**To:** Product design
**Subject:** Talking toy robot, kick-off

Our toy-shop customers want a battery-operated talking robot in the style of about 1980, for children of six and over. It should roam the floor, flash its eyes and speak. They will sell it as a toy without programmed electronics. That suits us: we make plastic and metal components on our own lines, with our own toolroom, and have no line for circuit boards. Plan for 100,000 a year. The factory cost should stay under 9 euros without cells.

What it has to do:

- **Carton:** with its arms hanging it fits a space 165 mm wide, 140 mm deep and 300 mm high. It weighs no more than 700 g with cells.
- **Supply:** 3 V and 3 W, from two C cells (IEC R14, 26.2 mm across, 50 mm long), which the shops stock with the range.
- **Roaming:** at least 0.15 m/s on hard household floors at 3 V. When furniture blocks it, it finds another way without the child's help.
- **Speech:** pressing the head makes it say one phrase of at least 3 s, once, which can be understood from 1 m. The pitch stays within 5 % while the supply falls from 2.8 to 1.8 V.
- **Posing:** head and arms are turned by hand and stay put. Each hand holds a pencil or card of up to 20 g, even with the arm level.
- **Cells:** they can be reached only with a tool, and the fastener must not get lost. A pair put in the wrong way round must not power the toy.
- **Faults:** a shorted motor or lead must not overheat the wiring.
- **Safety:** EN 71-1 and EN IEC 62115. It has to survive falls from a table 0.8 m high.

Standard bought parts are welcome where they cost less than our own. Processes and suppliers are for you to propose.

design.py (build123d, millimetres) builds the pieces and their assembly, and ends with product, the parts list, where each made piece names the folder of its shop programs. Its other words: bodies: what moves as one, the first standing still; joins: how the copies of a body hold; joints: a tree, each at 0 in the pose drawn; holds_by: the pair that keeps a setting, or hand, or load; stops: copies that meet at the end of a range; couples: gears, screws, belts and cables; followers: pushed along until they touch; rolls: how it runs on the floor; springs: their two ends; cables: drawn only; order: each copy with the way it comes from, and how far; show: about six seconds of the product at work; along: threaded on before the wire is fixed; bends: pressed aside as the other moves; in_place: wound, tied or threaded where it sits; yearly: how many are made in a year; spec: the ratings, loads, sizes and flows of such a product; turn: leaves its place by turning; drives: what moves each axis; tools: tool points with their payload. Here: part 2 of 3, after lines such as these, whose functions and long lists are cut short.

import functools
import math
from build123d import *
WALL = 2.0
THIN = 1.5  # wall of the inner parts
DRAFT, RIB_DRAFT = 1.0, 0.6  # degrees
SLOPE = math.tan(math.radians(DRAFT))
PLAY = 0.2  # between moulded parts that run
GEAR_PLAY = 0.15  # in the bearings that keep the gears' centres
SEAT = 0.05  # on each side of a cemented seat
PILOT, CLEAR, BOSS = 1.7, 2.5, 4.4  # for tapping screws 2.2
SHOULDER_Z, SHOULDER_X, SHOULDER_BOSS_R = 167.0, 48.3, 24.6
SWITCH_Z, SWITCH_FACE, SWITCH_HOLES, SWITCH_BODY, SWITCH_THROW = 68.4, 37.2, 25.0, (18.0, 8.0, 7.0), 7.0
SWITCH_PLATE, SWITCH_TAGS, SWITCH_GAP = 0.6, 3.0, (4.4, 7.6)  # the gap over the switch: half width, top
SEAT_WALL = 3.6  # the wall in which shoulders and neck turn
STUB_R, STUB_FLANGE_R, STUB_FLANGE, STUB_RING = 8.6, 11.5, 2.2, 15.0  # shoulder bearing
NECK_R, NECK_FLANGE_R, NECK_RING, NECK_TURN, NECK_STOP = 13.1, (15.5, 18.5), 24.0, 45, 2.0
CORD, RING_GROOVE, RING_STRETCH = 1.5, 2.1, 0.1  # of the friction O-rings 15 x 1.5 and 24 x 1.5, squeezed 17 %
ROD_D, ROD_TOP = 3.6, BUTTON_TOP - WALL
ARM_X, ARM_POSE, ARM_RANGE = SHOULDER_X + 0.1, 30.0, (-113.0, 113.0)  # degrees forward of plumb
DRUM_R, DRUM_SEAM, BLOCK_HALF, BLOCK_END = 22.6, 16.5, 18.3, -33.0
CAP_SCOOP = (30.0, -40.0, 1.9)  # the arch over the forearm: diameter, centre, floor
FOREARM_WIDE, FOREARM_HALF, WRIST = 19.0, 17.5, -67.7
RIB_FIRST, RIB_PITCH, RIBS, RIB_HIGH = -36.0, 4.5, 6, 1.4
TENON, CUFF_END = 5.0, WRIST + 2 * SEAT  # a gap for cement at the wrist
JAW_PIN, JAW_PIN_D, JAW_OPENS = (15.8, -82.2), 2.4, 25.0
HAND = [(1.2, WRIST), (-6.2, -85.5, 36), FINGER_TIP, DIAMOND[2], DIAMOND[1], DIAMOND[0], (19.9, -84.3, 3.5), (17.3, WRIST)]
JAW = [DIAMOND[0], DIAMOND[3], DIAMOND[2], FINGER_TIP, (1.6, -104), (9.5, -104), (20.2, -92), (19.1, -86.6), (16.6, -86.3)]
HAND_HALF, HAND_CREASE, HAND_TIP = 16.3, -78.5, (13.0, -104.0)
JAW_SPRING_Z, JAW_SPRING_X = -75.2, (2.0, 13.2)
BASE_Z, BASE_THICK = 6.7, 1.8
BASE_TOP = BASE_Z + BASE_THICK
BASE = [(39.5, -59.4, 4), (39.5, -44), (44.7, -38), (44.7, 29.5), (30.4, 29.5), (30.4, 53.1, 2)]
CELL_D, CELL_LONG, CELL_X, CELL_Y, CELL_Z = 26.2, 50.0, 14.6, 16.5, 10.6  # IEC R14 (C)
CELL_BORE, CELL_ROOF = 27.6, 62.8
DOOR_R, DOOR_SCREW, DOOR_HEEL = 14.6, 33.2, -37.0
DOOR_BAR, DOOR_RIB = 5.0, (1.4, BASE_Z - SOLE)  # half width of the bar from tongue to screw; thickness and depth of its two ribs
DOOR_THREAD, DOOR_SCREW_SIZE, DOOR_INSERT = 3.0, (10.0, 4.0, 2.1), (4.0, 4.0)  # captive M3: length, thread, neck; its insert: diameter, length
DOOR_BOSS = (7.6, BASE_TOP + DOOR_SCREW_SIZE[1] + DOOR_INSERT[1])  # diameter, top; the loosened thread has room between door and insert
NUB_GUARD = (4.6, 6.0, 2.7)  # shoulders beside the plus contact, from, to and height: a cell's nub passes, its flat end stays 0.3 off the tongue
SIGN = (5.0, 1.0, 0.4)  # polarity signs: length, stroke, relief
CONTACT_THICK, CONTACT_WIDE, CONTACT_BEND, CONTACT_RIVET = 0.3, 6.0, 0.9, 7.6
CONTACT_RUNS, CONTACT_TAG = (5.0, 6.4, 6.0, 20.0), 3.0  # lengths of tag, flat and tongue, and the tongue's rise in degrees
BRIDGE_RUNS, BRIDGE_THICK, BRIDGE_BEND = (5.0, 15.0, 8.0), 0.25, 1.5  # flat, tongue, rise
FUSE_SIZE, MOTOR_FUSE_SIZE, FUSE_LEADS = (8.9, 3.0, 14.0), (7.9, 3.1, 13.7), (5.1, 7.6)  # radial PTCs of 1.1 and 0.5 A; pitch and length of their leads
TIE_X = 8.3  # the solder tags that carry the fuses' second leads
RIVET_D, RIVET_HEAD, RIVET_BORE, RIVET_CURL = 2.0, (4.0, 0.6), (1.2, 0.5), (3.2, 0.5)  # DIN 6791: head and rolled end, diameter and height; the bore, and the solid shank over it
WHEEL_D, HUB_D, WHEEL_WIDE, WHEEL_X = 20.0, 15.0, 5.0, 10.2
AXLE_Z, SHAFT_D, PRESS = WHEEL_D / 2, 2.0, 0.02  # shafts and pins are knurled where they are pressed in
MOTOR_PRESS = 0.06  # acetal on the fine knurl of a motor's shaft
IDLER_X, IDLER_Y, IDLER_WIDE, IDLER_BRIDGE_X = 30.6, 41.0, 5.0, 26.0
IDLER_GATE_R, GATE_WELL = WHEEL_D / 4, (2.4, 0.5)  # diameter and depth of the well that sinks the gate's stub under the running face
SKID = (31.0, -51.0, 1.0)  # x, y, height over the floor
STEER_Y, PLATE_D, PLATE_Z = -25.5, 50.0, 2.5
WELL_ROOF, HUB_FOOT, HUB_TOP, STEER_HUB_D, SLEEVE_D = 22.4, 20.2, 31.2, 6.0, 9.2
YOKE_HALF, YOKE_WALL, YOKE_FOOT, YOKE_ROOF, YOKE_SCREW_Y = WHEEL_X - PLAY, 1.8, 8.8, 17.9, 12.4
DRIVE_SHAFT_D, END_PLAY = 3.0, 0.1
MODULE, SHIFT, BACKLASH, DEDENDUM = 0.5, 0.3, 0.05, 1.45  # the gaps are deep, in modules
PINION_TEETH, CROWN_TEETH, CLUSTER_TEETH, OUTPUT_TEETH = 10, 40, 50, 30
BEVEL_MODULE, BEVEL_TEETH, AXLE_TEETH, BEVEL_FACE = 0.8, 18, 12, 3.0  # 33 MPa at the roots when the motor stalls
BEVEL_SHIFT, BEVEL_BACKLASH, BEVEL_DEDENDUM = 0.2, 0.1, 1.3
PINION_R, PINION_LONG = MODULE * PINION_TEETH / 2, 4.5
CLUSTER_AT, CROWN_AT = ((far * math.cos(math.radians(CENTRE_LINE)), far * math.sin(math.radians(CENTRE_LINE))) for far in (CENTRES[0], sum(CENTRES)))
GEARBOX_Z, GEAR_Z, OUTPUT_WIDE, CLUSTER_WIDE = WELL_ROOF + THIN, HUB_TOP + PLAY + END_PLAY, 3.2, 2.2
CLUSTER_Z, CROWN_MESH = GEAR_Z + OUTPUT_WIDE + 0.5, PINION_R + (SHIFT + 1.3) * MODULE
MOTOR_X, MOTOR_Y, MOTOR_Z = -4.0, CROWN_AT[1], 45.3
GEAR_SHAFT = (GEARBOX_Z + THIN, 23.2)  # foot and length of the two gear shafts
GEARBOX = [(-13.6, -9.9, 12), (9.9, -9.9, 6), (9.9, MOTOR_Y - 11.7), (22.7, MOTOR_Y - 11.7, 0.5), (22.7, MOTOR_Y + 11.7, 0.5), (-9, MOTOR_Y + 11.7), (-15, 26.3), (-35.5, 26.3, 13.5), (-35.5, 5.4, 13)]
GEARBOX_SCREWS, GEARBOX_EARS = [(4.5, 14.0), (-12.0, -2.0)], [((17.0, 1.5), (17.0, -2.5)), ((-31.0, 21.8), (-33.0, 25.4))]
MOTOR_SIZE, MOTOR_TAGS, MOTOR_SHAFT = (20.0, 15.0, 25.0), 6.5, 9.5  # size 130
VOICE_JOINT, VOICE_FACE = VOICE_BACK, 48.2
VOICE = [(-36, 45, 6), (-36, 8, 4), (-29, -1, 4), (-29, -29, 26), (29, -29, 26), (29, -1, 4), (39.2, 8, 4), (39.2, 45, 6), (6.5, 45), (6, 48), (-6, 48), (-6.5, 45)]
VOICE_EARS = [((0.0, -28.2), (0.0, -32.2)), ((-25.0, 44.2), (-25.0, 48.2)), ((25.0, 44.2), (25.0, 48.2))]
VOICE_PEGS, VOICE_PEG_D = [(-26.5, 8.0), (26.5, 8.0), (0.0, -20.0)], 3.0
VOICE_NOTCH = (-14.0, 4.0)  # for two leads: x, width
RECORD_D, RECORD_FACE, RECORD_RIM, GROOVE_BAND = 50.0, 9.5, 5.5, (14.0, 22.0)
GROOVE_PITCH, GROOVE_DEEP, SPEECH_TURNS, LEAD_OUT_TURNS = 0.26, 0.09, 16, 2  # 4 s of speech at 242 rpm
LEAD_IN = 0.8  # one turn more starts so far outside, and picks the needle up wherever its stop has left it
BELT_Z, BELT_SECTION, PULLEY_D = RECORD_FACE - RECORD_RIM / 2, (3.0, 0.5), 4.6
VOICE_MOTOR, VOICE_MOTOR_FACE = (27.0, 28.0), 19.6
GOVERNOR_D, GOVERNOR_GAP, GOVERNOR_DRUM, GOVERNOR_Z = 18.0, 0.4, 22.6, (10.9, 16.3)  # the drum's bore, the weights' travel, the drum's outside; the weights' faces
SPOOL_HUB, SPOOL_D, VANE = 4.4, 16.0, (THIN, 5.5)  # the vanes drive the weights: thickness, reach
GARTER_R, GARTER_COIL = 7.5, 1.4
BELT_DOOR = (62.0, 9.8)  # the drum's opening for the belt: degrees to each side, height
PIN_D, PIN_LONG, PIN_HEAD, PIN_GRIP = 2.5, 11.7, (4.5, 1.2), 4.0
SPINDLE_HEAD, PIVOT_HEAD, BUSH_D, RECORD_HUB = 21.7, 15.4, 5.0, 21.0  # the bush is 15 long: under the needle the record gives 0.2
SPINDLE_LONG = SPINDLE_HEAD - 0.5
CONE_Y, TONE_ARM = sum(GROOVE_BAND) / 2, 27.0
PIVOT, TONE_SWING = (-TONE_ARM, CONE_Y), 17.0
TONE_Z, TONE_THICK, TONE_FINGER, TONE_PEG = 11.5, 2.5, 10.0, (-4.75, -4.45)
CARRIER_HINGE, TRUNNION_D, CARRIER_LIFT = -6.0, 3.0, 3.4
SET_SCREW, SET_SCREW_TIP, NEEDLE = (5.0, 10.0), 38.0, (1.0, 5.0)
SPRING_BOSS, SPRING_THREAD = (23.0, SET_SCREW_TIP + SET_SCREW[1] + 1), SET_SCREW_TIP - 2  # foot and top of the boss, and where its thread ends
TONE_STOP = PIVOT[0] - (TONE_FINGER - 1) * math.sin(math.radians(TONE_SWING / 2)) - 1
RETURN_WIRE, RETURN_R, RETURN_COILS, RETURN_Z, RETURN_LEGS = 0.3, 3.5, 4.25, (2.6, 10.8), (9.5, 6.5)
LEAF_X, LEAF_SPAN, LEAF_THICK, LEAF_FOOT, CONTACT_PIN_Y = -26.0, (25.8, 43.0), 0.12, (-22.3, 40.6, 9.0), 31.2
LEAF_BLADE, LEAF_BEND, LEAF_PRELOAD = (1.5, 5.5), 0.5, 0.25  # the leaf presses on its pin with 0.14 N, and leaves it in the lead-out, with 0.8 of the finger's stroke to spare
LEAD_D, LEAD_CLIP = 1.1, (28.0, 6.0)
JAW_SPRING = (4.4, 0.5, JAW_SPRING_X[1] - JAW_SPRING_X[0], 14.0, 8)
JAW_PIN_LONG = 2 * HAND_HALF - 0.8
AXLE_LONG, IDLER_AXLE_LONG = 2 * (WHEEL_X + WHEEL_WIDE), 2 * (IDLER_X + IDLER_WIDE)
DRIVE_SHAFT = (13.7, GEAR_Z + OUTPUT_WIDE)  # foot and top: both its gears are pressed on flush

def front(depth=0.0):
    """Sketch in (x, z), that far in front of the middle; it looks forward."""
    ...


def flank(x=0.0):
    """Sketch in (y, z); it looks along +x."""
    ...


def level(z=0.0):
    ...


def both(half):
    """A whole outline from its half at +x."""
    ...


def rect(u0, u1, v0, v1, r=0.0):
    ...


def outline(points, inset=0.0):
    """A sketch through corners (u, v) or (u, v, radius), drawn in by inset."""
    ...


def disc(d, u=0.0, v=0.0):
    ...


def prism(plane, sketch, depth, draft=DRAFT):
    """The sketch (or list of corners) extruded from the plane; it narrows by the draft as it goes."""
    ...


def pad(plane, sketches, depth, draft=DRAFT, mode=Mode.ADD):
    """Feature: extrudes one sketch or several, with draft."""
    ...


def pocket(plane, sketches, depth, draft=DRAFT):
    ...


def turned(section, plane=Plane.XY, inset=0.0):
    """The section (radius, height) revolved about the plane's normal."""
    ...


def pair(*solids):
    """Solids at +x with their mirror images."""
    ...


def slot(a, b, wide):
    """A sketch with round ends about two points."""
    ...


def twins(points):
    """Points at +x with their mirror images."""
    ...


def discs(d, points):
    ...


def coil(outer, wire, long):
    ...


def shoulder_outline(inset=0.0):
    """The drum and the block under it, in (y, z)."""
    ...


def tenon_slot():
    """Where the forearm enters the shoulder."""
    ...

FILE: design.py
def make_shoulder():
    """The cup of the shoulder, with the flanged stub that the body's shells trap."""
    flange, root = SHOULDER_X - SEAT_WALL - 0.3 - ARM_X, (STUB_RING + RING_STRETCH) / 2
    with BuildPart() as cup:
        pad(flank(DRUM_SEAM), shoulder_outline(), -DRUM_SEAM)
        pocket(flank(DRUM_SEAM), shoulder_outline(WALL - 0.2), WALL - DRUM_SEAM)
        pocket(flank(DRUM_SEAM), shoulder_outline(0.95), -1.4, 0)
        add(tenon_slot(), mode=Mode.SUBTRACT)
        # stub, groove of the O-ring and flange
        add(turned([(0, 1), (root, 1), (root, -RING_GROOVE), (STUB_R, -RING_GROOVE), (STUB_R, flange), (STUB_FLANGE_R, flange - 0.1), (STUB_FLANGE_R, flange - STUB_FLANGE), (0, flange - STUB_FLANGE)], flank()))
        pocket(flank(WALL), disc(STUB_RING - 3.2), flange - WALL)
    return cup.part


def make_shoulder_cap():
    """The domed outer face of the shoulder, with its sunk ring, slotted boss and arch; it stands on x = 0."""
    with BuildPart() as cap:
        pad(flank(), rect(-BLOCK_HALF, BLOCK_HALF, BLOCK_END, -8, 2.5), 3.1, 8)
        add(turned([(0, 0), (DRUM_R, 0), (DRUM_R - 0.4, 3.4, 3), (19.3, 5.9, 1), (18, 5.9), (0, 2)], flank()))
        add(turned([(0, 2.7), (17.7, 2.7), (18.1, 7), (0, 7)], flank()), mode=Mode.SUBTRACT)
        add(turned([(0, 2), (14, 2), (13.4, 7.2, 1.8), (0, 8.5)], flank()))
        pocket(flank(9), rect(-15, 15, -1.2, 1.2), -2.1, 10)
        pocket(flank(CAP_SCOOP[2]), disc(CAP_SCOOP[0], 0, CAP_SCOOP[1]), 2, -15)
        pad(flank(), shoulder_outline(1.05), -1.2, 0)
        pocket(flank(-1.2), shoulder_outline(WALL + 0.05), 1.9, 0)
        pocket(flank(), disc(23.6), 5.4, 5)
        pocket(flank(), rect(-forearm_tenon()[2] - 0.3, forearm_tenon()[2] + 0.3, BLOCK_END - 1, BLOCK_END + 4), -2, 0)
    return cap.part


def forearm_tenon():
    """From x, to x and half depth of the tenon in the shoulder, then of that in the hand."""
    return WALL + SEAT, DRUM_SEAM - SEAT, FOREARM_HALF - 1.7, 3.2, 15.2, HAND_HALF - WALL - SEAT


def forearm_section(x0, x1, half, r=1.6, inset=0.0):
    """A rounded oblong whose ends lean away from the parting."""
    ease = (x1 - x0) / 2 * SLOPE
    return outline([(x0, ease - half, r), (FOREARM_WIDE / 2, -half), (x1, ease - half, r), (x1, half - ease, r), (FOREARM_WIDE / 2, half), (x0, half - ease, r)], inset)


def forearm_hollows():
    """One from each end, with a web at the wrist between them."""
    return [prism(level(BLOCK_END + TENON), forearm_section(*forearm_tenon()[:3], inset=1.2), CUFF_END + THIN - BLOCK_END - TENON, RIB_DRAFT),
            prism(level(CUFF_END - TENON), forearm_section(*forearm_tenon()[3:], inset=1.3), TENON, RIB_DRAFT)]


def make_forearm():
    """A ribbed sleeve with a tenon at each end."""
    crest = (0, FOREARM_WIDE, FOREARM_HALF, 3.2)
    cuff = RIB_FIRST - RIBS * RIB_PITCH + 0.5
    with BuildPart() as arm:
        pad(level(BLOCK_END), forearm_section(*crest, RIB_HIGH - 0.05), CUFF_END - BLOCK_END, 0)
        for top, land in [*((RIB_FIRST + 0.5 - k * RIB_PITCH, 1) for k in range(RIBS)), (cuff, cuff - CUFF_END - 1.5)]:
            add([prism(level(z), forearm_section(*crest), depth, draft) for z, depth, draft in ((top, 1.5, 43), (top, -land, 0), (top - land, -1.5, 43))])
        pad(level(BLOCK_END), forearm_section(*forearm_tenon()[:3]), TENON, RIB_DRAFT)
        pad(level(CUFF_END), forearm_section(*forearm_tenon()[3:]), -TENON, RIB_DRAFT)
        add(forearm_hollows(), mode=Mode.SUBTRACT)
    return arm.part


def hand_slab(y0, y1):
    """All that lies from y0 to y1 at the wrist; toward the finger tips each bound closes in as the hand does."""
    taper = (HAND_HALF - HAND_TIP[0]) / (HAND_CREASE - HAND_TIP[1]) * 30
    bound = [[(y, WRIST + 10), (y, HAND_CREASE), (y - math.copysign(taper, y), HAND_CREASE - 30)] for y in (y0, y1)]
    return prism(flank(-15), [*bound[0], *bound[1][::-1]], 45, 0)


def hand_room():
    """The hollow of the hand, with its openings for the forearm and the jaw."""
    rim, (x0, x1) = HAND_HALF - WALL, forearm_tenon()[3:5]
    with BuildPart() as room:
        pad(front(-rim), outline([(*p[:2], 0) if k == 6 else p for k, p in enumerate(HAND)], 1.7), 2 * rim, RIB_DRAFT)
        pad(front(-rim), [rect(x0 - 0.35, x1 + 0.35, WRIST - 3, WRIST + 1), [(11.6, -91), (8, -84), (14, -78.6), (22, -78.6), (22, -88)]], 2 * rim, RIB_DRAFT)
        add(hand_slab(-rim, rim + 3), mode=Mode.INTERSECT)
        # the seat of the jaw's spring
        x, z = JAW_SPRING_X[0], JAW_SPRING_Z
        pocket(front(-rim + 2.5), [rect(-3, x - 0.1, z - 3, z + 2.3), rect(-3, x + 3.5, z - 3.7, z - 2.5)], 2 * rim, -RIB_DRAFT)
        pocket(front(JAW_SPRING[0] / 2 + 0.1), rect(0, x + 3.5, z - 0.5, z + 0.5), rim, -RIB_DRAFT)
        # the strut from the finger's wall that the jaw's tail meets when it is wide open
        nose, foot = (Vector(*JAW_PIN) + Vector(JAW_SPRING_X[1] - JAW_PIN[0] - THIN / 2 - back, 7.5).rotate(Axis.Z, JAW_OPENS) for back in (0.1, 13))
        pocket(front(3), slot(nose, foot, THIN), rim, -RIB_DRAFT)
    return room.solid()


def hand(side):
    rim = HAND_HALF - WALL
    with BuildPart() as part:
        pad(front(-rim), HAND, rim + HAND_HALF, RIB_DRAFT)
        add(hand_slab(-HAND_HALF, rim), mode=Mode.INTERSECT)
        add(hand_room(), mode=Mode.SUBTRACT)
        pocket(front(), disc(JAW_PIN_D - PRESS, *JAW_PIN), HAND_HALF, 0)
        if side < 0:
            mirror(about=Plane.YZ, mode=Mode.REPLACE)
    return part.part


def hand_cover(side):
    rim = HAND_HALF - WALL
    with BuildPart() as cover:
        pad(front(-HAND_HALF), HAND, 8, 0)
        add(hand_slab(rim, HAND_HALF), mode=Mode.INTERSECT)
        # a lip that locates it in the finger, and a finger that keeps the spring in its seat
        add(prism(front(-HAND_HALF), (outline(HAND[:6] + [(10.3, WRIST)], 1.85) & outline(rect(-9, 4, -97, -81))).face(), 9, 0) & hand_slab(rim - 1.2, rim + 1))
        pad(front(-rim), rect(JAW_SPRING_X[0] + 0.4, JAW_SPRING_X[0] + 4, JAW_SPRING_Z - 0.7, JAW_SPRING_Z + 0.7), rim - JAW_SPRING[0] / 2 - 0.1, RIB_DRAFT)
        pocket(front(), disc(JAW_PIN_D - PRESS, *JAW_PIN), -HAND_HALF, 0)
        if side < 0:
            mirror(about=Plane.YZ, mode=Mode.REPLACE)
    return cover.part


def make_left_hand():
    return hand(1)


def make_right_hand():
    return hand(-1)


def make_left_hand_cover():
    return hand_cover(1)


def make_right_hand_cover():
    return hand_cover(-1)


def jaw_core():
    """The hollow behind the jaw's gripping face."""
    return prism(front(-13), [(-5, -89), (17.8, -89.4), (18.4, -91.5), (8.8, -102.2), (-5, -102.5)], 26, 0) & prism(flank(-5), rect(-11.6, 11.6, -110, -80), 30, RIB_DRAFT)


def make_jaw():
    """The outer finger; its tongue turns on the pin inside the hand, and its tail takes the spring."""
    (x, z), tail, half = JAW_PIN, JAW_SPRING_X[1], HAND_HALF - WALL - 1.6
    tongue = [(tail, JAW_SPRING_Z + 2, 0.5), (tail + 1.8, JAW_SPRING_Z + 2, 0.5), (x + 0.6, z + 2.9), (x + 2.9, z + 2.2, 1), (x + 3.2, -88), (tail, -89)]
    with BuildPart() as jaw:
        for way in (1, -1):
            pad(front(), outline(JAW, -0.1), way * HAND_HALF, RIB_DRAFT)
        add(hand_slab(-HAND_HALF, HAND_HALF), mode=Mode.INTERSECT)
        for way in (1, -1):
            pad(front(), tongue, way * half, RIB_DRAFT)
        pad(flank(tail + 0.5), disc(JAW_SPRING[0] - 2 * JAW_SPRING[1] - 0.4, 0, JAW_SPRING_Z), -2, 10)
        add(jaw_core(), mode=Mode.SUBTRACT)
        for way in (1, -1):
            pocket(front(), disc(JAW_PIN_D + PLAY, x, z), way * half, -RIB_DRAFT)
    return jaw.part


def shaft(d, long):
    """Cut from steel wire, chamfered; it stands on z = 0."""
    with BuildPart() as part:
        Cylinder(d / 2, long, align=(Align.CENTER, Align.CENTER, Align.MIN))
        chamfer(part.edges().filter_by(GeomType.CIRCLE), 0.3)
    return part.part


def make_jaw_pin():
    return shaft(JAW_PIN_D, JAW_PIN_LONG)


def make_jaw_spring():
    return coil(*JAW_SPRING[:3])


# ---------------------------------------------------------------- Base and cells
CELLS = twins([(CELL_X, CELL_Y)])
RIVETS, TIE_RIVETS = (twins([(x, CELL_Y - CONTACT_RIVET)]) for x in (CELL_X, TIE_X))


def polarity_signs(y):
    """Which end of each cell looks toward the door: minus at +x, plus at -x."""
    long, wide = SIGN[0] / 2, SIGN[1] / 2
    cross = [(wide, -long), (wide, -wide), (long, -wide), (long, wide), (wide, wide), (wide, long)]
    return [rect(CELL_X - long, CELL_X + long, y - wide, y + wide), [(u - CELL_X, v + y) for u, v in both(cross)]]


def door_outline(grown=0.0):
    """The cover over both cells, on a bar that has the tongue at one end and the screw at the other."""
    return (slot(*CELLS, 2 * (DOOR_R + grown)) + outline(rect(DOOR_HEEL, -DOOR_HEEL, CELL_Y - DOOR_BAR, CELL_Y + DOOR_BAR), -grown)).face()


def well(inset=0.0):
    """The dome over the steering plate."""
    r = PLATE_D / 2 + 0.7 + THIN - inset
    return turned([(0, BASE_Z - inset), (r + 0.1, BASE_Z - inset), (r, 11, 4), (r - 4.4, GEARBOX_Z - inset, 2), (0, GEARBOX_Z - inset)], level().shift_origin((0, STEER_Y, 0)))


def base_room():
    """What the base's underside leaves free: the well and its sleeve, the two cell tubes, the door's seat and the axle's bridges."""
    return [well(THIN) - prism(level(WELL_ROOF), disc(SLEEVE_D, 0, STEER_Y), HUB_FOOT - WELL_ROOF),
            prism(level(HUB_FOOT), disc(STEER_HUB_D + GEAR_PLAY, 0, STEER_Y), HUB_TOP + PLAY - HUB_FOOT, RIB_DRAFT),
            *(prism(level(BASE_Z - 1), d, CELL_ROOF - BASE_Z + 1, RIB_DRAFT) for d in discs(CELL_BORE, CELLS)),
            prism(level(BASE_Z - 1), door_outline(PLAY), BASE_THICK + 1, 0), prism(level(BASE_Z), rect(-6, 6, CELL_Y - 4.4, CELL_Y + 4.4), 5),
            *(prism(flank(x - 2), outline([(IDLER_Y - 1.15, 5), (IDLER_Y + 1.15, 5), (IDLER_Y + 1.1, AXLE_Z + 1.02, 1.05), (IDLER_Y - 1.1, AXLE_Z + 1.02, 1.05)]), 4, 0) for x in (IDLER_BRIDGE_X, -IDLER_BRIDGE_X))]


def make_base():
    """The floor of the feet, trapped between the shells."""
    gearbox = [(x, STEER_Y + y) for x, y in GEARBOX_SCREWS]
    with BuildPart() as base:
        pad(level(BASE_Z), both(BASE), BASE_THICK, 0)
        add(well())
        pad(level(GEARBOX_Z), disc(SLEEVE_D, 0, STEER_Y), HUB_TOP + PLAY - GEARBOX_Z)
        pad(level(BASE_TOP), [slot(*CELLS, 2 * DOOR_R + 3.4), rect(CELL_X, 1.7 - DOOR_HEEL, CELL_Y - DOOR_BAR - 1.7, CELL_Y + DOOR_BAR + 1.7)], THIN, 0)
        pad(level(BASE_TOP), discs(CELL_BORE + 2.8, CELLS), CELL_ROOF + THIN - BASE_TOP, RIB_DRAFT)
        pad(level(BASE_TOP), disc(DOOR_BOSS[0], DOOR_SCREW, CELL_Y), DOOR_BOSS[1] - BASE_TOP)
        # the idle axle lies on two pillows and under two bridges; ribs stiffen the floor
        pad(level(BASE_TOP), [rect(x - 1.8, x + 1.8, IDLER_Y - 3, IDLER_Y + 3) for x in (IDLER_BRIDGE_X, -IDLER_BRIDGE_X)], 4.4)
        pad(level(BASE_TOP), [rect(side * (IDLER_BRIDGE_X + 2.1), side * (IDLER_X - PLAY), IDLER_Y - 2, IDLER_Y + 2) for side in (1, -1)], AXLE_Z - SHAFT_D / 2 - 0.1 - BASE_TOP, 0)
        pad(level(BASE_TOP), [rect(side * 37.6, side * 38.8, -54, 8) for side in (1, -1)] + [rect(-28, 28, 46, 47.2)], 4)
        pad(level(BASE_Z), discs(8, twins([SKID])), SKID[2] - BASE_Z, 12)
        pocket(level(BASE_TOP), discs(5.6, twins([SKID])), SKID[2] + THIN - BASE_TOP, 12)
        add(base_room(), mode=Mode.SUBTRACT)
        # ribs keep each contact from turning, and a pad backs its tongue when the toy is dropped
        pad(level(CELL_ROOF), [rect(x + side * 3.2, x + side * 4.3, y - 2.5, y + 1.5) for x, y in RIVETS for side in (1, -1)], -1, 0)
        pad(level(CELL_ROOF), [rect(x - 2, x + 2, y + 7.2, y + 8.4) for x, y in RIVETS], -1.5, 0)
        # with the cells reversed the circuit stays open
        pad(level(CELL_ROOF), [rect(CELL_X + side * NUB_GUARD[0], CELL_X + side * NUB_GUARD[1], CELL_Y - 4, CELL_Y + 4) for side in (1, -1)], -NUB_GUARD[2])
        pocket(level(BASE_Z), polarity_signs(CELL_Y + DOOR_R + SIGN[0]), SIGN[2], 0)
        pocket(level(WELL_ROOF), discs(CLEAR, gearbox), THIN, 0)
        pocket(level(BASE_TOP), disc(DOOR_THREAD + 0.4, DOOR_SCREW, CELL_Y), DOOR_SCREW_SIZE[1], RIB_DRAFT)
        pocket(level(DOOR_BOSS[1]), disc(DOOR_INSERT[0], DOOR_SCREW, CELL_Y), -DOOR_INSERT[1], 0)
        pocket(level(BASE_TOP), rect(DOOR_HEEL - PLAY, -CELL_X - DOOR_R - 1.8, CELL_Y - DOOR_BAR - PLAY, CELL_Y + DOOR_BAR + PLAY), 3, 0)
        pocket(level(CELL_ROOF), discs(RIVET_D + 0.1, RIVETS + TIE_RIVETS) + [rect(x - 1.9, x + 1.9, y - 4.9, y - 3.3) for x, y in RIVETS], THIN, 0)
    return base.part


def make_cell_door():
    """Its hole is tapped: the screw's thread passes once, and then keeps the screw in the door."""
    with BuildPart() as door:
        pad(level(BASE_Z), door_outline(), BASE_THICK, 0)
        pad(flank(DOOR_HEEL + 1.6), rect(CELL_Y - 4.6, CELL_Y + 4.6, BASE_TOP - 0.5, BASE_TOP + 1.7), -1.6, 0)
        pad(flank(DOOR_HEEL), rect(CELL_Y - 4.6, CELL_Y + 4.6, BASE_TOP + PLAY, BASE_TOP + 1.7), -2.2, 0)
        pad(level(BASE_Z), [rect(DOOR_HEEL + 1, -DOOR_HEEL - 1, CELL_Y + side * (DOOR_BAR - DOOR_RIB[0]), CELL_Y + side * DOOR_BAR) for side in (1, -1)], -DOOR_RIB[1])
        # ribs keep the bridge from turning, and a pad stops each tongue when the toy is dropped
        pad(level(BASE_TOP), [rect(-3, 3, CELL_Y + side * 3.1, CELL_Y + side * 4.1) for side in (1, -1)], 1, 0)
        pad(level(BASE_TOP), [rect(side * 15.5, side * 16.7, CELL_Y - 3, CELL_Y + 3) for side in (1, -1)], 1.4, 0)
        pad(level(BASE_TOP), polarity_signs(CELL_Y + DOOR_R - SIGN[0]), SIGN[2], 0)
        pocket(level(BASE_Z), [disc(RIVET_D + 0.1, 0, CELL_Y), disc(DOOR_THREAD, DOOR_SCREW, CELL_Y)], BASE_THICK, 0)
    return door.part


def make_door_screw():
    """Captive pan head M3 with a cross recess: only its tip is threaded."""
    (long, thread, neck), r = DOOR_SCREW_SIZE, DOOR_THREAD / 2
    with BuildPart() as screw:
        add(turned([(0, -long), (r - 0.35, -long), (r, 0.35 - long), (r, thread - long), (neck / 2, thread + 0.3 - long), (neck / 2, 0), (2.8, 0), (2.8, 1.1), (1.6, 2.4), (0, 2.4)]))
        pocket(level(2.4), [rect(-1.5, 1.5, -0.3, 0.3), rect(-0.3, 0.3, -1.5, 1.5)], -1.5, 0)
    return screw.part


def make_door_insert():
    with BuildPart() as insert:
        pad(level(), disc(DOOR_INSERT[0]), -DOOR_INSERT[1], 0)
        pocket(level(), disc(DOOR_THREAD), -DOOR_INSERT[1], 0)
    return insert.part


def bent_strip(runs, thick, radius):
    """The edge of a strip in (x, z), from the origin along +x: runs of (straight length, bend after it, upward)."""
    under, over, p, heading = [], [], Vector(0, 0), 0.0
    for long, bend in runs:
        along = Vector(1, 0).rotate(Axis.Z, heading)
        up = along.rotate(Axis.Z, 90)
        for edges, lift in ((under, 0), (over, thick)):
            edges.append(Edge.make_line(p + up * lift, p + up * lift + along * long))
        p += along * long
        if bend:
            centre = p + up * (thick + radius if bend > 0 else -radius)
            for edges, lift in ((under, 0), (over, thick)):
                edges.append(Edge.make_three_point_arc(*(centre + (p + up * lift - centre).rotate(Axis.Z, bend * k / 2) for k in range(3))))
            p, heading = centre + (p - centre).rotate(Axis.Z, bend), heading + bend
    return Face(Wire([*under, Edge.make_line(under[-1] @ 1, over[-1] @ 1), *over, Edge.make_line(over[0] @ 0, under[0] @ 0)]))


def make_cell_contact():
    """Lies on z = 0 with its rivet hole at the origin: a solder tag that points down, and a tongue that rises to the cell."""
    tag, flat, tongue, rise = CONTACT_RUNS
    with BuildPart() as contact:
        pad(front(-CONTACT_WIDE / 2), bent_strip([(flat / 2 - 0.8, rise), (tongue, 0)], CONTACT_THICK, CONTACT_BEND), CONTACT_WIDE, 0)
        pad(level(), rect(-flat / 2 + 0.5, 0, -CONTACT_WIDE / 2, CONTACT_WIDE / 2), CONTACT_THICK, 0)
        add(Rot(0, 0, 180) * prism(front(-CONTACT_TAG / 2), bent_strip([(flat / 2, -90), (tag, 0)], CONTACT_THICK, CONTACT_BEND), CONTACT_TAG, 0))
        pocket(level(), disc(RIVET_D + 0.1), CONTACT_THICK, 0)
    return contact.part


def make_bridge_contact():
    """Joins the two cells in series: a tongue rises to each."""
    flat, tongue, rise = BRIDGE_RUNS
    with BuildPart() as bridge:
        pad(front(-CONTACT_WIDE / 2), bent_strip([(flat / 2, rise), (tongue, 0)], BRIDGE_THICK, BRIDGE_BEND), CONTACT_WIDE, 0)
        mirror(about=Plane.YZ)
        pocket(level(), disc(RIVET_D + 0.1), BRIDGE_THICK, 0)
    return bridge.part


def make_cell():
    """IEC R14 (C), standing on its minus end."""
    with BuildPart() as cell:
        pad(level(), disc(CELL_D), CELL_LONG - 1.5, 0)
        pad(level(), disc(7), CELL_LONG, 0)
    return cell.part


def ptc(wide, thick, high):
    """A self-resetting fuse; it stands on its two leads, the first at the origin."""
    pitch, long = FUSE_LEADS
    with BuildPart() as fuse:
        pad(front(-thick / 2), rect((pitch - wide) / 2, (pitch + wide) / 2, long, long + high, 1.5), thick, 0)
        pad(level(), discs(0.5, [(0, 0), (pitch, 0)]), long, 0)
    return fuse.part


def make_fuse():
    return ptc(*FUSE_SIZE)


def make_motor_fuse():
    return ptc(*MOTOR_FUSE_SIZE)


def make_solder_tag():
    """Lies on z = 0 with its eye at the origin; its lug stands up at -x, in line with a cell contact's tag."""
    tag, flat = CONTACT_RUNS[:2]
    with BuildPart() as lug:
        pad(level(), disc(4.5), CONTACT_THICK, 0)
        add(Rot(0, 0, 180) * prism(front(-CONTACT_TAG / 2), bent_strip([(flat / 2, 90), (tag - THIN - CONTACT_THICK, 0)], CONTACT_THICK, CONTACT_BEND), CONTACT_TAG, 0))
        pocket(level(), disc(RIVET_D + 0.1), CONTACT_THICK, 0)
    return lug.part


def rivet(grip):
    """A semi-tubular rivet as set, through the grip below z = 0: its hollow end is rolled over, and its shank doesn't swell in the plastic."""
    (head, high), (curl, proud), (hollow, solid), r = RIVET_HEAD, RIVET_CURL, RIVET_BORE, RIVET_D / 2
    with BuildPart() as part:
        add(turned([(0, high), (head / 2, high, 0.4), (head / 2, 0), (r, 0), (r, -grip), (curl / 2, -grip), (curl / 2, -grip - proud, 0.4), (0, -grip - proud)]))
        pocket(level(-solid), disc(hollow), solid - grip - proud, 0)
    return part.part


def make_contact_rivet():
    return rivet(THIN + CONTACT_THICK)


def make_door_rivet():
    return rivet(BASE_THICK + BRIDGE_THICK)


def tapping_screw(long):
    """Pan head 2.2 with a cross recess."""
    with BuildPart() as screw:
        add(turned([(0, -long), (0.2, -long), (1.1, 1.76 - long), (1.1, 0), (2.1, 0), (2.1, 1.06), (1.4, 1.83), (0, 1.83)]))
        pocket(level(1.83), [rect(-1.1, 1.1, -0.25, 0.25), rect(-0.25, 0.25, -1.1, 1.1)], -1.1, 0)
    return screw.part


def make_screw():
    return tapping_screw(6.5)


def make_body_screw():
    return tapping_screw(9.5)


def make_switch():
    """Slide switch, fixed part: its plate lies on z = 0, with the body and two tags below."""
    long, wide, deep = SWITCH_BODY
    with BuildPart() as switch:
        pad(level(), [rect(-10.4, 10.4, -4.3, 4.3), slot((-SWITCH_HOLES / 2, 0), (SWITCH_HOLES / 2, 0), 5)], SWITCH_PLATE, 0)
        pad(level(), rect(-long / 2, long / 2, -wide / 2, wide / 2), -deep, 0)
        pad(level(-deep), [rect(x - 1.6, x + 1.6, 1.3, 1.7) for x in (-SWITCH_TAGS, SWITCH_TAGS)], -3.5, 0)
        pocket(level(SWITCH_PLATE), rect(-SWITCH_THROW / 2 - 2.55, SWITCH_THROW / 2 + 2.55, -2.6, 2.6), -3, 0)
        pocket(level(), discs(CLEAR, twins([(SWITCH_HOLES / 2, 0)])), SWITCH_PLATE, 0)
    return switch.part


def make_switch_knob():
    with BuildPart() as knob:
        pad(level(SWITCH_PLATE - 2.95), rect(-2.5, 2.5, -2.5, 2.5), 3.5, 0)
        add(turned([(0, 1), (2.4, 1), (2.2, 7.5, 1.5), (0, 7.5)]))
    return knob.part


def make_friction_ring():
    with BuildPart() as ring:
        Torus((STUB_RING + CORD) / 2, CORD / 2)
    return ring.part


def make_neck_ring():
    with BuildPart() as ring:
        Torus((NECK_RING + CORD) / 2, CORD / 2)
    return ring.part


# ---------------------------------------------------------------- Bump-and-go drive
def half_tooth(teeth, shift, r, module=MODULE, backlash=BACKLASH):
    """Half the angle that an involute tooth of 20 degrees takes up at that radius."""
    pressure = math.radians(20)
    here = math.acos(min(module * teeth / 2 * math.cos(pressure) / r, 1))
    return (math.pi / 2 + 2 * shift * math.tan(pressure) - backlash / module) / teeth + math.tan(pressure) - pressure - math.tan(here) + here


def toothed(teeth, flank_points):
    """The outline of a gear with a tooth on +x, from (radius, half angle) at the root, and at the foot, middle and tip of the flank."""
    def at(n, k, side):
        r, angle = flank_points[n][0], 2 * math.pi * k / teeth + side * flank_points[n][1]
        return r * math.cos(angle), r * math.sin(angle)

    edges = []
    for k in range(teeth):
        for side in (-1, 1):
            edges += [Edge.make_line(at(0, k, side), at(1, k, side)), Edge.make_three_point_arc(*(at(n, k, side) for n in (1, 2, 3)))]
        edges += [Edge.make_line(at(3, k, -1), at(3, k, 1)), Edge.make_line(at(0, k, 1), at(0, k + 1, -1))]
    return Face(Wire(edges))


def flank_radii(pitch, module, shift, dedendum):
    root, tip = pitch + module * (shift - dedendum), pitch + module * (shift + 1)
    foot = max(root + 0.05, pitch * math.cos(math.radians(20)))
    return root, foot, (foot + tip) / 2, tip


def spur(teeth):
    """The outline of a pinion or a wheel."""
    shift = SHIFT if teeth == PINION_TEETH else -SHIFT
    return toothed(teeth, [(r, half_tooth(teeth, shift, r)) for r in flank_radii(MODULE * teeth / 2, MODULE, shift, DEDENDUM)])

def bevel(teeth, mate, face, back):
    """Feature: a straight bevel gear with its apex at the origin, from its face to its back along z."""
    cone, shift = math.atan2(teeth, mate), math.copysign(BEVEL_SHIFT, mate - teeth)
    distance, virtual = BEVEL_MODULE * math.hypot(teeth, mate) / 2, teeth / math.cos(cone)
    pitch = BEVEL_MODULE * virtual / 2

    def on_cone(along, above):
        return along * math.sin(cone) + above * math.cos(cone), along * math.cos(cone) - above * math.sin(cone)

    radii = flank_radii(pitch, BEVEL_MODULE, shift, BEVEL_DEDENDUM)
    slopes = [(math.tan(cone + math.atan2(r - pitch, distance)), half_tooth(virtual, shift, r, BEVEL_MODULE, BEVEL_BACKLASH) / math.cos(cone)) for r in radii]
    toe, rim = on_cone(distance - BEVEL_FACE, 1.5 * BEVEL_MODULE), on_cone(distance, radii[-1] - pitch)[0] - 0.05
    add(Solid.make_loft([(level(z) * toothed(teeth, [(z * slope, half) for slope, half in slopes])).outer_wire() for z in (toe[1] - 0.5, back + 0.5)], ruled=True))
    add(turned([(0, face), (toe[0] - (face - toe[1]) / math.tan(cone), face), toe, (rim, toe[1]), (rim + (back - toe[1]) * SLOPE, back), (0, back)]), mode=Mode.INTERSECT)


def crown_teeth(teeth):
    """Feature: a ring of face teeth that stand on z = 0, for a pinion whose axis lies CROWN_MESH above."""
    sections = []
    for rolling in (PINION_R - 0.05, PINION_R + 0.15, PINION_R + 0.35):
        flank_slope = math.tan(math.acos(PINION_R * math.cos(math.radians(20)) / rolling))
        half = rolling * (math.pi / PINION_TEETH - half_tooth(PINION_TEETH, SHIFT, rolling)) - BACKLASH
        corners = [(half + (CROWN_MESH - z - rolling) * flank_slope, z) for z in (-0.05, 2.1 * MODULE)]
        sections.append((flank(rolling * teeth / PINION_TEETH) * outline(both(corners))).outer_wire())
    with PolarLocations(0, teeth):
        add(Solid.make_loft(sections, ruled=True))


def bore(z0, z1, tight=PRESS, shaft_d=SHAFT_D):
    """Feature: the hole that is pressed on a shaft."""
    pocket(level(z0), disc(shaft_d - tight), z1 - z0, 0)


def make_pinion():
    with BuildPart() as gear:
        pad(level(), spur(PINION_TEETH), PINION_LONG, 0)
        bore(0, PINION_LONG, MOTOR_PRESS)
    return gear.part


def make_output_gear():
    with BuildPart() as gear:
        pad(level(), spur(OUTPUT_TEETH), OUTPUT_WIDE, 0)
        bore(0, OUTPUT_WIDE, shaft_d=DRIVE_SHAFT_D)
    return gear.part


def make_cluster_gear():
    """A wheel that stands on z = 0, with its pinion below."""
    with BuildPart() as gear:
        pad(level(), spur(CLUSTER_TEETH), CLUSTER_WIDE, 0)
        pad(level(), spur(PINION_TEETH), GEAR_Z - 0.5 - CLUSTER_Z, 0)
        bore(-5, CLUSTER_WIDE)
    return gear.part


def make_crown_gear():
    """The first wheel: face teeth on z = 0, with its pinion below."""
    with BuildPart() as gear:
        pad(level(), disc(MODULE * CROWN_TEETH + 3.2), -THIN, 0)
        crown_teeth(CROWN_TEETH)
        pad(level(-THIN), spur(PINION_TEETH), CLUSTER_Z - 0.4 - (MOTOR_Z - CROWN_MESH - THIN), 0)
        bore(-9, 0)
    return gear.part


def thrust_bevel(teeth, mate, face, seat, shaft_d):
    """A bevel gear with a boss that takes the thrust of its teeth to the yoke, whose inside is at seat."""
    back = seat - END_PLAY - 0.3
    with BuildPart() as gear:
        bevel(teeth, mate, face, back)
        pad(level(back), disc(shaft_d + 2.6), 0.3, 0)
        bore(0, seat, shaft_d=shaft_d)
    return gear.part


def make_bevel_gear():
    """At the foot of the drive shaft."""
    return thrust_bevel(BEVEL_TEETH, AXLE_TEETH, DRIVE_SHAFT[0] - AXLE_Z, YOKE_ROOF - AXLE_Z, DRIVE_SHAFT_D)


def make_axle_gear():
    return thrust_bevel(AXLE_TEETH, BEVEL_TEETH, 4.9, YOKE_HALF - YOKE_WALL, SHAFT_D)


def make_gear_shaft():
    return shaft(SHAFT_D, GEAR_SHAFT[1])


def make_drive_shaft():
    return shaft(DRIVE_SHAFT_D, DRIVE_SHAFT[1] - DRIVE_SHAFT[0])


def make_axle():
    return shaft(SHAFT_D, AXLE_LONG)


def make_idle_axle():
    return shaft(SHAFT_D, IDLER_AXLE_LONG)


def wheel(d, wide):
    """Feature: a rim and a hub on a web."""
    add(turned([(0, 0), (d / 2, 0), (d / 2 - wide * SLOPE, wide), (d / 2 - 1.4, wide), (d / 2 - 1.6, THIN), (2.7, THIN), (2.5, wide), (0, wide)]))
    bore(0, wide)


def make_wheel():
    with BuildPart() as part:
        wheel(HUB_D + 0.6, WHEEL_WIDE)  # the tyre is stretched over it
        pad(level(), disc(HUB_D + 2), 1)
        bore(0, 1)
    return part.part


def make_tyre():
    with BuildPart() as tyre:
        add(turned([(HUB_D / 2, 1), (WHEEL_D / 2, 1, 1), (WHEEL_D / 2, WHEEL_WIDE, 1), (HUB_D / 2, WHEEL_WIDE)]))
    return tyre.part


def make_idle_wheel():
    with BuildPart() as part:
        wheel(WHEEL_D, IDLER_WIDE)
        pocket(level(), disc(GATE_WELL[0], IDLER_GATE_R, 0), GATE_WELL[1])
    return part.part


YOKE_SCREWS = [(0, YOKE_SCREW_Y), (0, -YOKE_SCREW_Y)]


def axle_slot():
    """Open downward; the axle bears in its round top."""
    return prism(flank(-YOKE_HALF), [(-1.15, YOKE_FOOT), (1.15, YOKE_FOOT), (1.1, AXLE_Z + 1.02, 1.05), (-1.1, AXLE_Z + 1.02, 1.05)], 2 * YOKE_HALF, 0)


def yoke_outline(inset=0.0):
    return outline(rect(-YOKE_HALF, YOKE_HALF, -YOKE_HALF, YOKE_HALF, 4), inset)


def make_steering_yoke():
    """A box over the bevel gears; its long hub turns in the base's greased sleeve and carries the drive shaft."""
    foot, top = YOKE_FOOT, YOKE_ROOF + THIN
    with BuildPart() as yoke:
        pad(level(foot), yoke_outline(), top - foot)
        pad(level(foot), slot(*YOKE_SCREWS, BOSS + 0.2), 6.5)
        pad(level(top), disc(SLEEVE_D - 0.8), HUB_FOOT - top)
        pad(level(HUB_FOOT), disc(STEER_HUB_D), HUB_TOP - HUB_FOOT, RIB_DRAFT)
        pocket(level(foot), yoke_outline(YOKE_WALL), YOKE_ROOF - foot, RIB_DRAFT)
        pocket(level(HUB_TOP), disc(DRIVE_SHAFT_D + GEAR_PLAY), YOKE_ROOF - HUB_TOP, 0)
        add(axle_slot(), mode=Mode.SUBTRACT)
        pocket(level(foot), discs(PILOT, YOKE_SCREWS), 6.5, 0)
    return yoke.part


def plate_wells():
    """The plate's screws are driven from below, and their heads lie in these."""
    return [prism(level(PLATE_Z), d, YOKE_FOOT - THIN - PLATE_Z) for d in discs(4.8, YOKE_SCREWS)]


def make_steering_plate():
    """The round plate under the feet, with a slot for each wheel; its two cheeks close the axle's bearings."""
    foot, top = YOKE_FOOT, PLATE_Z + THIN
    with BuildPart() as plate:
        add(turned([(0, PLATE_Z), (PLATE_D / 2 - 0.4, PLATE_Z, 2), (PLATE_D / 2, foot), (PLATE_D / 2 - THIN, foot), (PLATE_D / 2 - THIN - 0.3, top, 0.7), (0, top)]))
        pad(level(top), [rect(side * (YOKE_HALF - THIN - 0.1), side * (YOKE_HALF - 0.1), -5, 5) for side in (1, -1)] + discs(7.6, YOKE_SCREWS), foot - top)
        pocket(level(PLATE_Z), [rect(side * (YOKE_HALF - 0.1), side * (WHEEL_X + WHEEL_WIDE + 0.6), -9, 9) for side in (1, -1)], THIN, 0)
        add(plate_wells(), mode=Mode.SUBTRACT)
        pocket(level(foot), discs(CLEAR, YOKE_SCREWS), -THIN, 0)
    return plate.part


MOTOR_END = MOTOR_X + MOTOR_SIZE[2]


def tag_window(side):
    """The motor's end cap and tags look out through the joint of gearbox (-1) and lid (1)."""
    return prism(level(MOTOR_Z), rect(MOTOR_END - 1, MOTOR_END + 2.5, MOTOR_Y - 8.2, MOTOR_Y + 8.2), side * 5.3)


def make_gearbox():
    """A tray that sits on the well, round the steering sleeve."""
    floor, belly = GEARBOX_Z + THIN, MOTOR_Z - MOTOR_SIZE[1] / 2
    with BuildPart() as box:
        pad(level(MOTOR_Z), GEARBOX, GEARBOX_Z - MOTOR_Z, RIB_DRAFT)
        pad(level(MOTOR_Z), [slot(*ear, BOSS + 0.2) for ear in GEARBOX_EARS], -6)
        pocket(level(MOTOR_Z), outline(GEARBOX, THIN), floor - MOTOR_Z, RIB_DRAFT)
        pad(level(floor), discs(4.6, [CLUSTER_AT, CROWN_AT]), GEAR_Z - 0.9 - floor, 0)
        pad(level(floor), discs(BOSS, GEARBOX_SCREWS), 4.5)
        # the motor's cradle, and the post that its face meets
        pad(level(floor), [rect(x - 0.7, x + 0.7, MOTOR_Y - 10.6, MOTOR_Y + 10.6) for x in (11, 18)], belly - floor)
        pad(level(floor), rect(MOTOR_X - 1.7, MOTOR_X, MOTOR_Y + 6.2, MOTOR_Y + 10.6), MOTOR_Z - floor, RIB_DRAFT)
        add(tag_window(-1), mode=Mode.SUBTRACT)
        pocket(level(GEARBOX_Z), disc(SLEEVE_D + 2 * SEAT), THIN, 0)
        pocket(level(GEAR_SHAFT[0]), discs(SHAFT_D + GEAR_PLAY, [CLUSTER_AT, CROWN_AT]), GEAR_Z - GEAR_SHAFT[0], 0)
        pocket(level(GEARBOX_Z), discs(PILOT + 0.05, GEARBOX_SCREWS), 7, RIB_DRAFT)
        pocket(level(MOTOR_Z), discs(PILOT, [ear[1] for ear in GEARBOX_EARS]), -6, 0)
    return box.part


def gearbox_hood(inset=0.0):
    """The lid's hoods over the motor and over its pinion."""
    return [prism(level(MOTOR_Z - inset), outline(rect(MOTOR_X - 1.7, MOTOR_END + 1.7, MOTOR_Y - 11.7, MOTOR_Y + 11.7, 0.4), inset), MOTOR_SIZE[1] / 2 + THIN + SEAT),
            prism(level(MOTOR_Z - inset), outline(rect(MOTOR_X - 12.2, MOTOR_X + 2, MOTOR_Y - 5, MOTOR_Y + 5), inset), 3.5 + THIN)]


def make_gearbox_lid():
    top = GEAR_SHAFT[0] + GEAR_SHAFT[1] + PLAY
    with BuildPart() as lid:
        pad(level(MOTOR_Z), [[(x, max(y, GEARBOX[0][1] + 0.5), *r) for x, y, *r in GEARBOX]] + [slot(*ear, BOSS + 0.6) for ear in GEARBOX_EARS], THIN, 0)
        add(gearbox_hood())
        pad(level(MOTOR_Z), discs(5, [CLUSTER_AT, CROWN_AT]), top + 1.2 - MOTOR_Z)
        pad(level(MOTOR_Z), [rect(-22, -16, 23.7, 24.7), rect(-9, 3, -8.3, -7.3), rect(-33.8, -32.8, 11, 14)], -1.2, 0)
        add(gearbox_hood(THIN), mode=Mode.SUBTRACT)
        add(tag_window(1), mode=Mode.SUBTRACT)
        pocket(level(MOTOR_Z), discs(SHAFT_D + GEAR_PLAY, [CLUSTER_AT, CROWN_AT]), top - MOTOR_Z, 0)
        pocket(level(MOTOR_Z), discs(CLEAR, [ear[1] for ear in GEARBOX_EARS]), THIN, 0)
    return lid.part


def motor_outline(grown=0.0):
    wide, flats, _ = MOTOR_SIZE
    return (disc(wide + 2 * grown) & outline(rect(-wide, wide, -flats / 2 - grown, flats / 2 + grown))).face()


def motor_can():
    """Size 130: its face is z = 0, its flats look along y, and two tags stand at its back."""
    long = MOTOR_SIZE[2]
    with BuildPart() as can:
        pad(level(), motor_outline(), -long, 0)
        pad(level(), disc(6), 1.6, 0)
        pad(level(-long), disc(10), -2, 0)
        pad(level(-long), [rect(x - 0.2, x + 0.2, -1, 1) for x in (MOTOR_TAGS, -MOTOR_TAGS)], -4.5, 0)
        pocket(level(1.6), disc(SHAFT_D + 0.06), -long - 2.6, 0)
    return can.part


def motor_rotor():
    with BuildPart() as rotor:
        pad(level(MOTOR_SHAFT), disc(SHAFT_D), -MOTOR_SHAFT - MOTOR_SIZE[2] - 0.95, 0)
    return rotor.part


def make_drive_motor():
    return motor_can()


def make_drive_rotor():
    return motor_rotor()


# ---------------------------------------------------------------- Voice unit, behind both grilles
CONTACT_PIN = (LEAF_X + LEAF_PRELOAD - PIN_D / 2, CONTACT_PIN_Y)
VOICE_TOP = max(p[1] for p in VOICE)


def voice_notches():
    """The half holes in the joint of case and lid, for the button's rod and the carrier's trunnions."""
    return [prism(front(-VOICE_TOP - 1), disc(ROD_D + 2 * PLAY, 0, VOICE_JOINT), 4, 0), *pair(prism(flank(26), disc(TRUNNION_D + PLAY, CARRIER_HINGE, VOICE_JOINT), 4, 0))]


def lead_notch():
    x, wide = VOICE_NOTCH
    return prism(level(VOICE_JOINT), rect(x - wide / 2, x + wide / 2, 42, 46), -3)


def belt_window():
    """The governor's drum is open through the floor, and toward the record: here the belt is hooked over the pulley."""
    (spread, high), toward = BELT_DOOR, -Vector(*VOICE_MOTOR).normalized()
    door = [(0, 0), *(tuple(toward.rotate(Axis.Z, spread * k) * GOVERNOR_D)[:2] for k in (-1, 0, 1))]
    return prism(level().shift_origin((*VOICE_MOTOR, 0)), (disc(GOVERNOR_D + 0.4) + (disc(GOVERNOR_DRUM + 2) & outline(door))).face(), high)


def make_voice_case():
    (mx, my), (px, py), floor = VOICE_MOTOR, PIVOT, THIN
    motor_seat = Plane((mx, my, VOICE_MOTOR_FACE), x_dir=(0, 1, 0))
    with BuildPart() as case:
        pad(level(VOICE_JOINT), VOICE, -VOICE_JOINT)
        pad(level(VOICE_JOINT), [slot(*ear, BOSS + 0.2) for ear in VOICE_EARS], -6)
        pocket(level(VOICE_JOINT), outline(VOICE, THIN), floor - VOICE_JOINT)
        pad(level(), discs(VOICE_PEG_D, VOICE_PEGS), -4)
        # bosses for the record's spindle, the tone arm's pivot, the contact pin and the leaf's screw
        pad(level(floor), disc(5.6), RECORD_FACE - 3 - floor)
        pad(level(floor), discs(5.6, [PIVOT, CONTACT_PIN]), TONE_Z - 1.5 - floor)
        pad(level(floor), slot(LEAF_FOOT[:2], (LEAF_FOOT[0], LEAF_FOOT[1] + 1.2), BOSS + 0.2), LEAF_FOOT[2] - floor)
        # a rib that keeps the leaf from turning, the rest of the return spring's leg, and the tone arm's stop
        pad(level(floor), rect(LEAF_X - 1.5, LEAF_X + 0.1, LEAF_SPAN[1] - 4.5, 43.5), LEAF_FOOT[2] + 3 - floor, RIB_DRAFT)
        pad(level(floor), rect(px + RETURN_R + RETURN_WIRE / 2, px + RETURN_R + 1.5, py + 7, py + 10), 3, 0)
        pad(level(floor), rect(-34.6, TONE_STOP + 0.12, py + TONE_FINGER - 2.2, py + TONE_FINGER - 0.7), TONE_Z + TONE_THICK - floor, RIB_DRAFT)
        # the governor's drum, in whose mouth the motor sits
        pad(level(floor), disc(GOVERNOR_DRUM + 0.6, mx, my), VOICE_MOTOR_FACE + 5 - floor, RIB_DRAFT)
        pocket(motor_seat, motor_outline(SEAT), 5, -RIB_DRAFT)
        pocket(motor_seat.offset(5), disc(GOVERNOR_D + 0.25), BELT_DOOR[1] - VOICE_MOTOR_FACE - 5, RIB_DRAFT)
        add(belt_window(), mode=Mode.SUBTRACT)
        add([*voice_notches(), lead_notch()], mode=Mode.SUBTRACT)
        for at, top in (((0, 0), RECORD_FACE - 3), (PIVOT, TONE_Z - 1.5), (CONTACT_PIN, TONE_Z - 1.5)):
            pocket(level(), disc(PIN_D - PRESS, *at), top, 0)
            pocket(level(), disc(PIN_D + 0.4, *at), top - PIN_GRIP)
        pocket(level(LEAF_FOOT[2]), disc(PILOT, *LEAF_FOOT[:2]), 1.2 - LEAF_FOOT[2], 0)
        pocket(level(VOICE_JOINT), discs(PILOT, [ear[1] for ear in VOICE_EARS]), -6, 0)
    return case.part


SOUND_HOLES = [(12 * math.cos(k * math.pi / 4), CONE_Y + 12 * math.sin(k * math.pi / 4)) for k in range(8)]


def make_voice_lid():
    under, (mx, my) = VOICE_FACE - THIN, VOICE_MOTOR
    with BuildPart() as lid:
        pad(level(VOICE_JOINT), VOICE, VOICE_FACE - VOICE_JOINT)
        pad(level(VOICE_JOINT), [slot(*ear, BOSS + 0.6) for ear in VOICE_EARS], THIN, 0)
        pocket(level(VOICE_JOINT), outline(VOICE, THIN), under - VOICE_JOINT)
        # the boss that guides the cone's spring and takes its set screw; two ribs for the motor's end cap
        pad(level(under), disc(8.4, 0, CONE_Y), SPRING_BOSS[0] - under)
        pad(level(VOICE_FACE), disc(8.8, 0, CONE_Y), SPRING_BOSS[1] - VOICE_FACE)
        pad(level(under), [rect(mx + side * 5.05, mx + side * 6.3, my - 3, my + 3) for side in (1, -1)], -2, 0)
        # two clips hold the leads, so that the turning head doesn't pull on a tag
        pad(level(VOICE_FACE), [rect(x + side * LEAD_D / 2, x + side * (LEAD_D / 2 + 1.2), y - 2, y + 2) for x, y in twins([LEAD_CLIP]) for side in (1, -1)], 6, RIB_DRAFT)
        add(voice_notches(), mode=Mode.SUBTRACT)
        pocket(level(SPRING_BOSS[0]), disc(4.5, 0, CONE_Y), SPRING_THREAD - SPRING_BOSS[0], RIB_DRAFT)
        pocket(level(SPRING_THREAD), disc(SET_SCREW[0], 0, CONE_Y), SPRING_BOSS[1] - SPRING_THREAD, 0)
        pocket(level(under), discs(6, SOUND_HOLES) + [rect(mx - 1.6, mx + 1.6, my + side * MOTOR_TAGS - 0.8, my + side * MOTOR_TAGS + 0.8) for side in (1, -1)], THIN, 0)
        pocket(level(VOICE_JOINT), discs(CLEAR, [ear[1] for ear in VOICE_EARS]), THIN, 0)
    return lid.part


def record_groove():
    """A V of 90 degrees: lead-in, speech, and a lead-out that hurries the needle to the end contact.

    The stamper that moulds it carries the speech hill-and-dale, as a wave of up to 0.015 each way in the groove's depth,
    which lifts needle, arm and cone together; it is drawn at its mean depth"""
    (inner, outer), turns = GROOVE_BAND, SPEECH_TURNS + LEAD_OUT_TURNS
    hurry, over = (outer - inner - turns * GROOVE_PITCH) / LEAD_OUT_TURNS ** 2, 0.03
    path = [(outer - GROOVE_PITCH * t + LEAD_IN * min(t, 0) ** 2 - hurry * max(t - SPEECH_TURNS, 0) ** 2, 360 * t) for t in (k / 8 for k in range(-8, 8 * turns + 1))]
    corners = [(GROOVE_DEEP + over, over), (0, -GROOVE_DEEP), (-GROOVE_DEEP - over, over)]
    rails = [Edge.make_spline([Vector(0, r + off, RECORD_FACE + z).rotate(Axis.Z, angle) for r, angle in path], parameters=[angle for _, angle in path]) for off, z in corners]
    flanks = [Face.make_surface_from_curves(rails[k - 1], rails[k]) for k in range(3)]
    ends = [Face(Wire.make_polygon([rail @ at for rail in rails])) for at in (0, 1)]
    return Solid(Shell(flanks + ends)).fix()


def bush_seat():
    """The taper on which the record sits on its bush."""
    return prism(level(RECORD_FACE - 2.4), disc(BUSH_D), RECORD_HUB - RECORD_FACE + 2.4, RIB_DRAFT)


def make_record():
    """Record and turntable in one, with a long hub and a crowned rim for the belt."""
    r = RECORD_D / 2
    with BuildPart() as record:
        add(turned([(0, RECORD_FACE - 2.4), (3.9, RECORD_FACE - 2.4), (4, RECORD_FACE - THIN), (r - 1.7, RECORD_FACE - THIN), (r - 1.6, RECORD_FACE - RECORD_RIM), (r - 0.1, RECORD_FACE - RECORD_RIM),
                    (r, BELT_Z), (r - 0.1, RECORD_FACE), (4, RECORD_FACE), (3.8, RECORD_HUB), (0, RECORD_HUB)]))
        add(bush_seat(), mode=Mode.SUBTRACT)
        add(record_groove(), mode=Mode.SUBTRACT)
    return record.part


def make_record_bush():
    """Runs on the spindle. The record sits on its flange, and its end is staked over the hub while hot."""
    foot, r, top = RECORD_FACE - 3, BUSH_D / 2, SPINDLE_HEAD - PLAY
    with BuildPart() as bush:
        pad(level(foot), disc(BUSH_D + 1.8), 0.6, 0)
        add(bush_seat())
        add(turned([(0, RECORD_HUB), (r + 0.4, RECORD_HUB), (r + 0.1, top), (0, top)]))
        pocket(level(), disc(PIN_D + GEAR_PLAY), SPINDLE_HEAD, 0)
    return bush.part


def headed_pin(long):
    """Of brass; its head stands on z = 0."""
    r = PIN_D / 2
    with BuildPart() as pin:
        add(turned([(0, -long), (r - 0.3, -long), (r, 0.5 - long), (r, 0), (PIN_HEAD[0] / 2, 0), (PIN_HEAD[0] / 2, PIN_HEAD[1], 0.5), (0, PIN_HEAD[1])]))
    return pin.part


def make_pin():
    """The tone arm's pivot, and the fixed contact."""
    return headed_pin(PIN_LONG)


def make_spindle():
    return headed_pin(SPINDLE_LONG)


def make_pulley():
    """About the motor's axis: a cone that leads the belt on, a collar that keeps it there, the crown, and the spool that carries the governor's weights."""
    r, hub, rim, tip = PULLEY_D / 2, SPOOL_HUB / 2, SPOOL_D / 2, BELT_Z - 4
    low, high = GOVERNOR_Z[0] - END_PLAY, GOVERNOR_Z[1] + END_PLAY
    with BuildPart() as pulley:
        add(turned([(0, tip), (r - 0.5, tip), (r + 0.6, tip + 1.2), (r + 0.6, tip + 1.5), (r - 0.1, tip + 1.8), (r, BELT_Z), (r - 0.1, low - 1.3),
                    (rim, low - 1.1), (rim, low - 0.2), (hub, low), (hub, high), (rim, high + 0.2), (rim, high + 1.1), (hub, high + 1.3), (0, high + 1.3)]))
        pad(level(low - 0.5), rect(-VANE[0] / 2, VANE[0] / 2, -VANE[1], VANE[1]), high - low + 1, 0)
        bore(tip, high + 1.3, MOTOR_PRESS)
    return pulley.part


def make_governor_weight():
    """Half a ring that slides toward +y on a vane of the spool; the garter spring lies on its step."""
    (low, high), r = GOVERNOR_Z, GOVERNOR_D / 2 - GOVERNOR_GAP
    step, half = high - GARTER_COIL - PLAY, outline(rect(-10, 10, 0.3, 10))
    with BuildPart() as weight:
        pad(level(low), disc(2 * r), step - low, RIB_DRAFT)
        pad(level(step), disc(2 * GARTER_R - GARTER_COIL), high - step, 0)
        pad(level(low), half, high - low, RIB_DRAFT, Mode.INTERSECT)
        pocket(level(low), [disc(SPOOL_HUB), rect(-(VANE[0] + PLAY) / 2, (VANE[0] + PLAY) / 2, 0, VANE[1] + END_PLAY)], high - low, -RIB_DRAFT)
    return weight.part


def make_garter_spring():
    with BuildPart() as spring:
        Torus(GARTER_R, GARTER_COIL / 2)
    return spring.part


def make_belt():
    """Flat rubber belt, as it lies round record and pulley."""
    def loop(grown):
        way = Vector(*VOICE_MOTOR).normalized()
        big, small, far = RECORD_D / 2 + grown, PULLEY_D / 2 + grown, Vector(*VOICE_MOTOR)
        a, b = (way.rotate(Axis.Z, side * math.degrees(math.acos((big - small) / far.length))) for side in (1, -1))
        return Face(Wire([Edge.make_three_point_arc(a * big, -way * big, b * big), Edge.make_line(b * big, far + b * small),
                          Edge.make_three_point_arc(far + b * small, far + way * small, far + a * small), Edge.make_line(far + a * small, a * big)]))

    with BuildPart() as belt:
        pad(level(-BELT_SECTION[0] / 2), loop(BELT_SECTION[1]), BELT_SECTION[0], 0)
        pocket(level(-BELT_SECTION[0] / 2), loop(0), BELT_SECTION[0], 0)
    return belt.part


def make_voice_motor():
    return motor_can()


def make_voice_rotor():
    return motor_rotor()
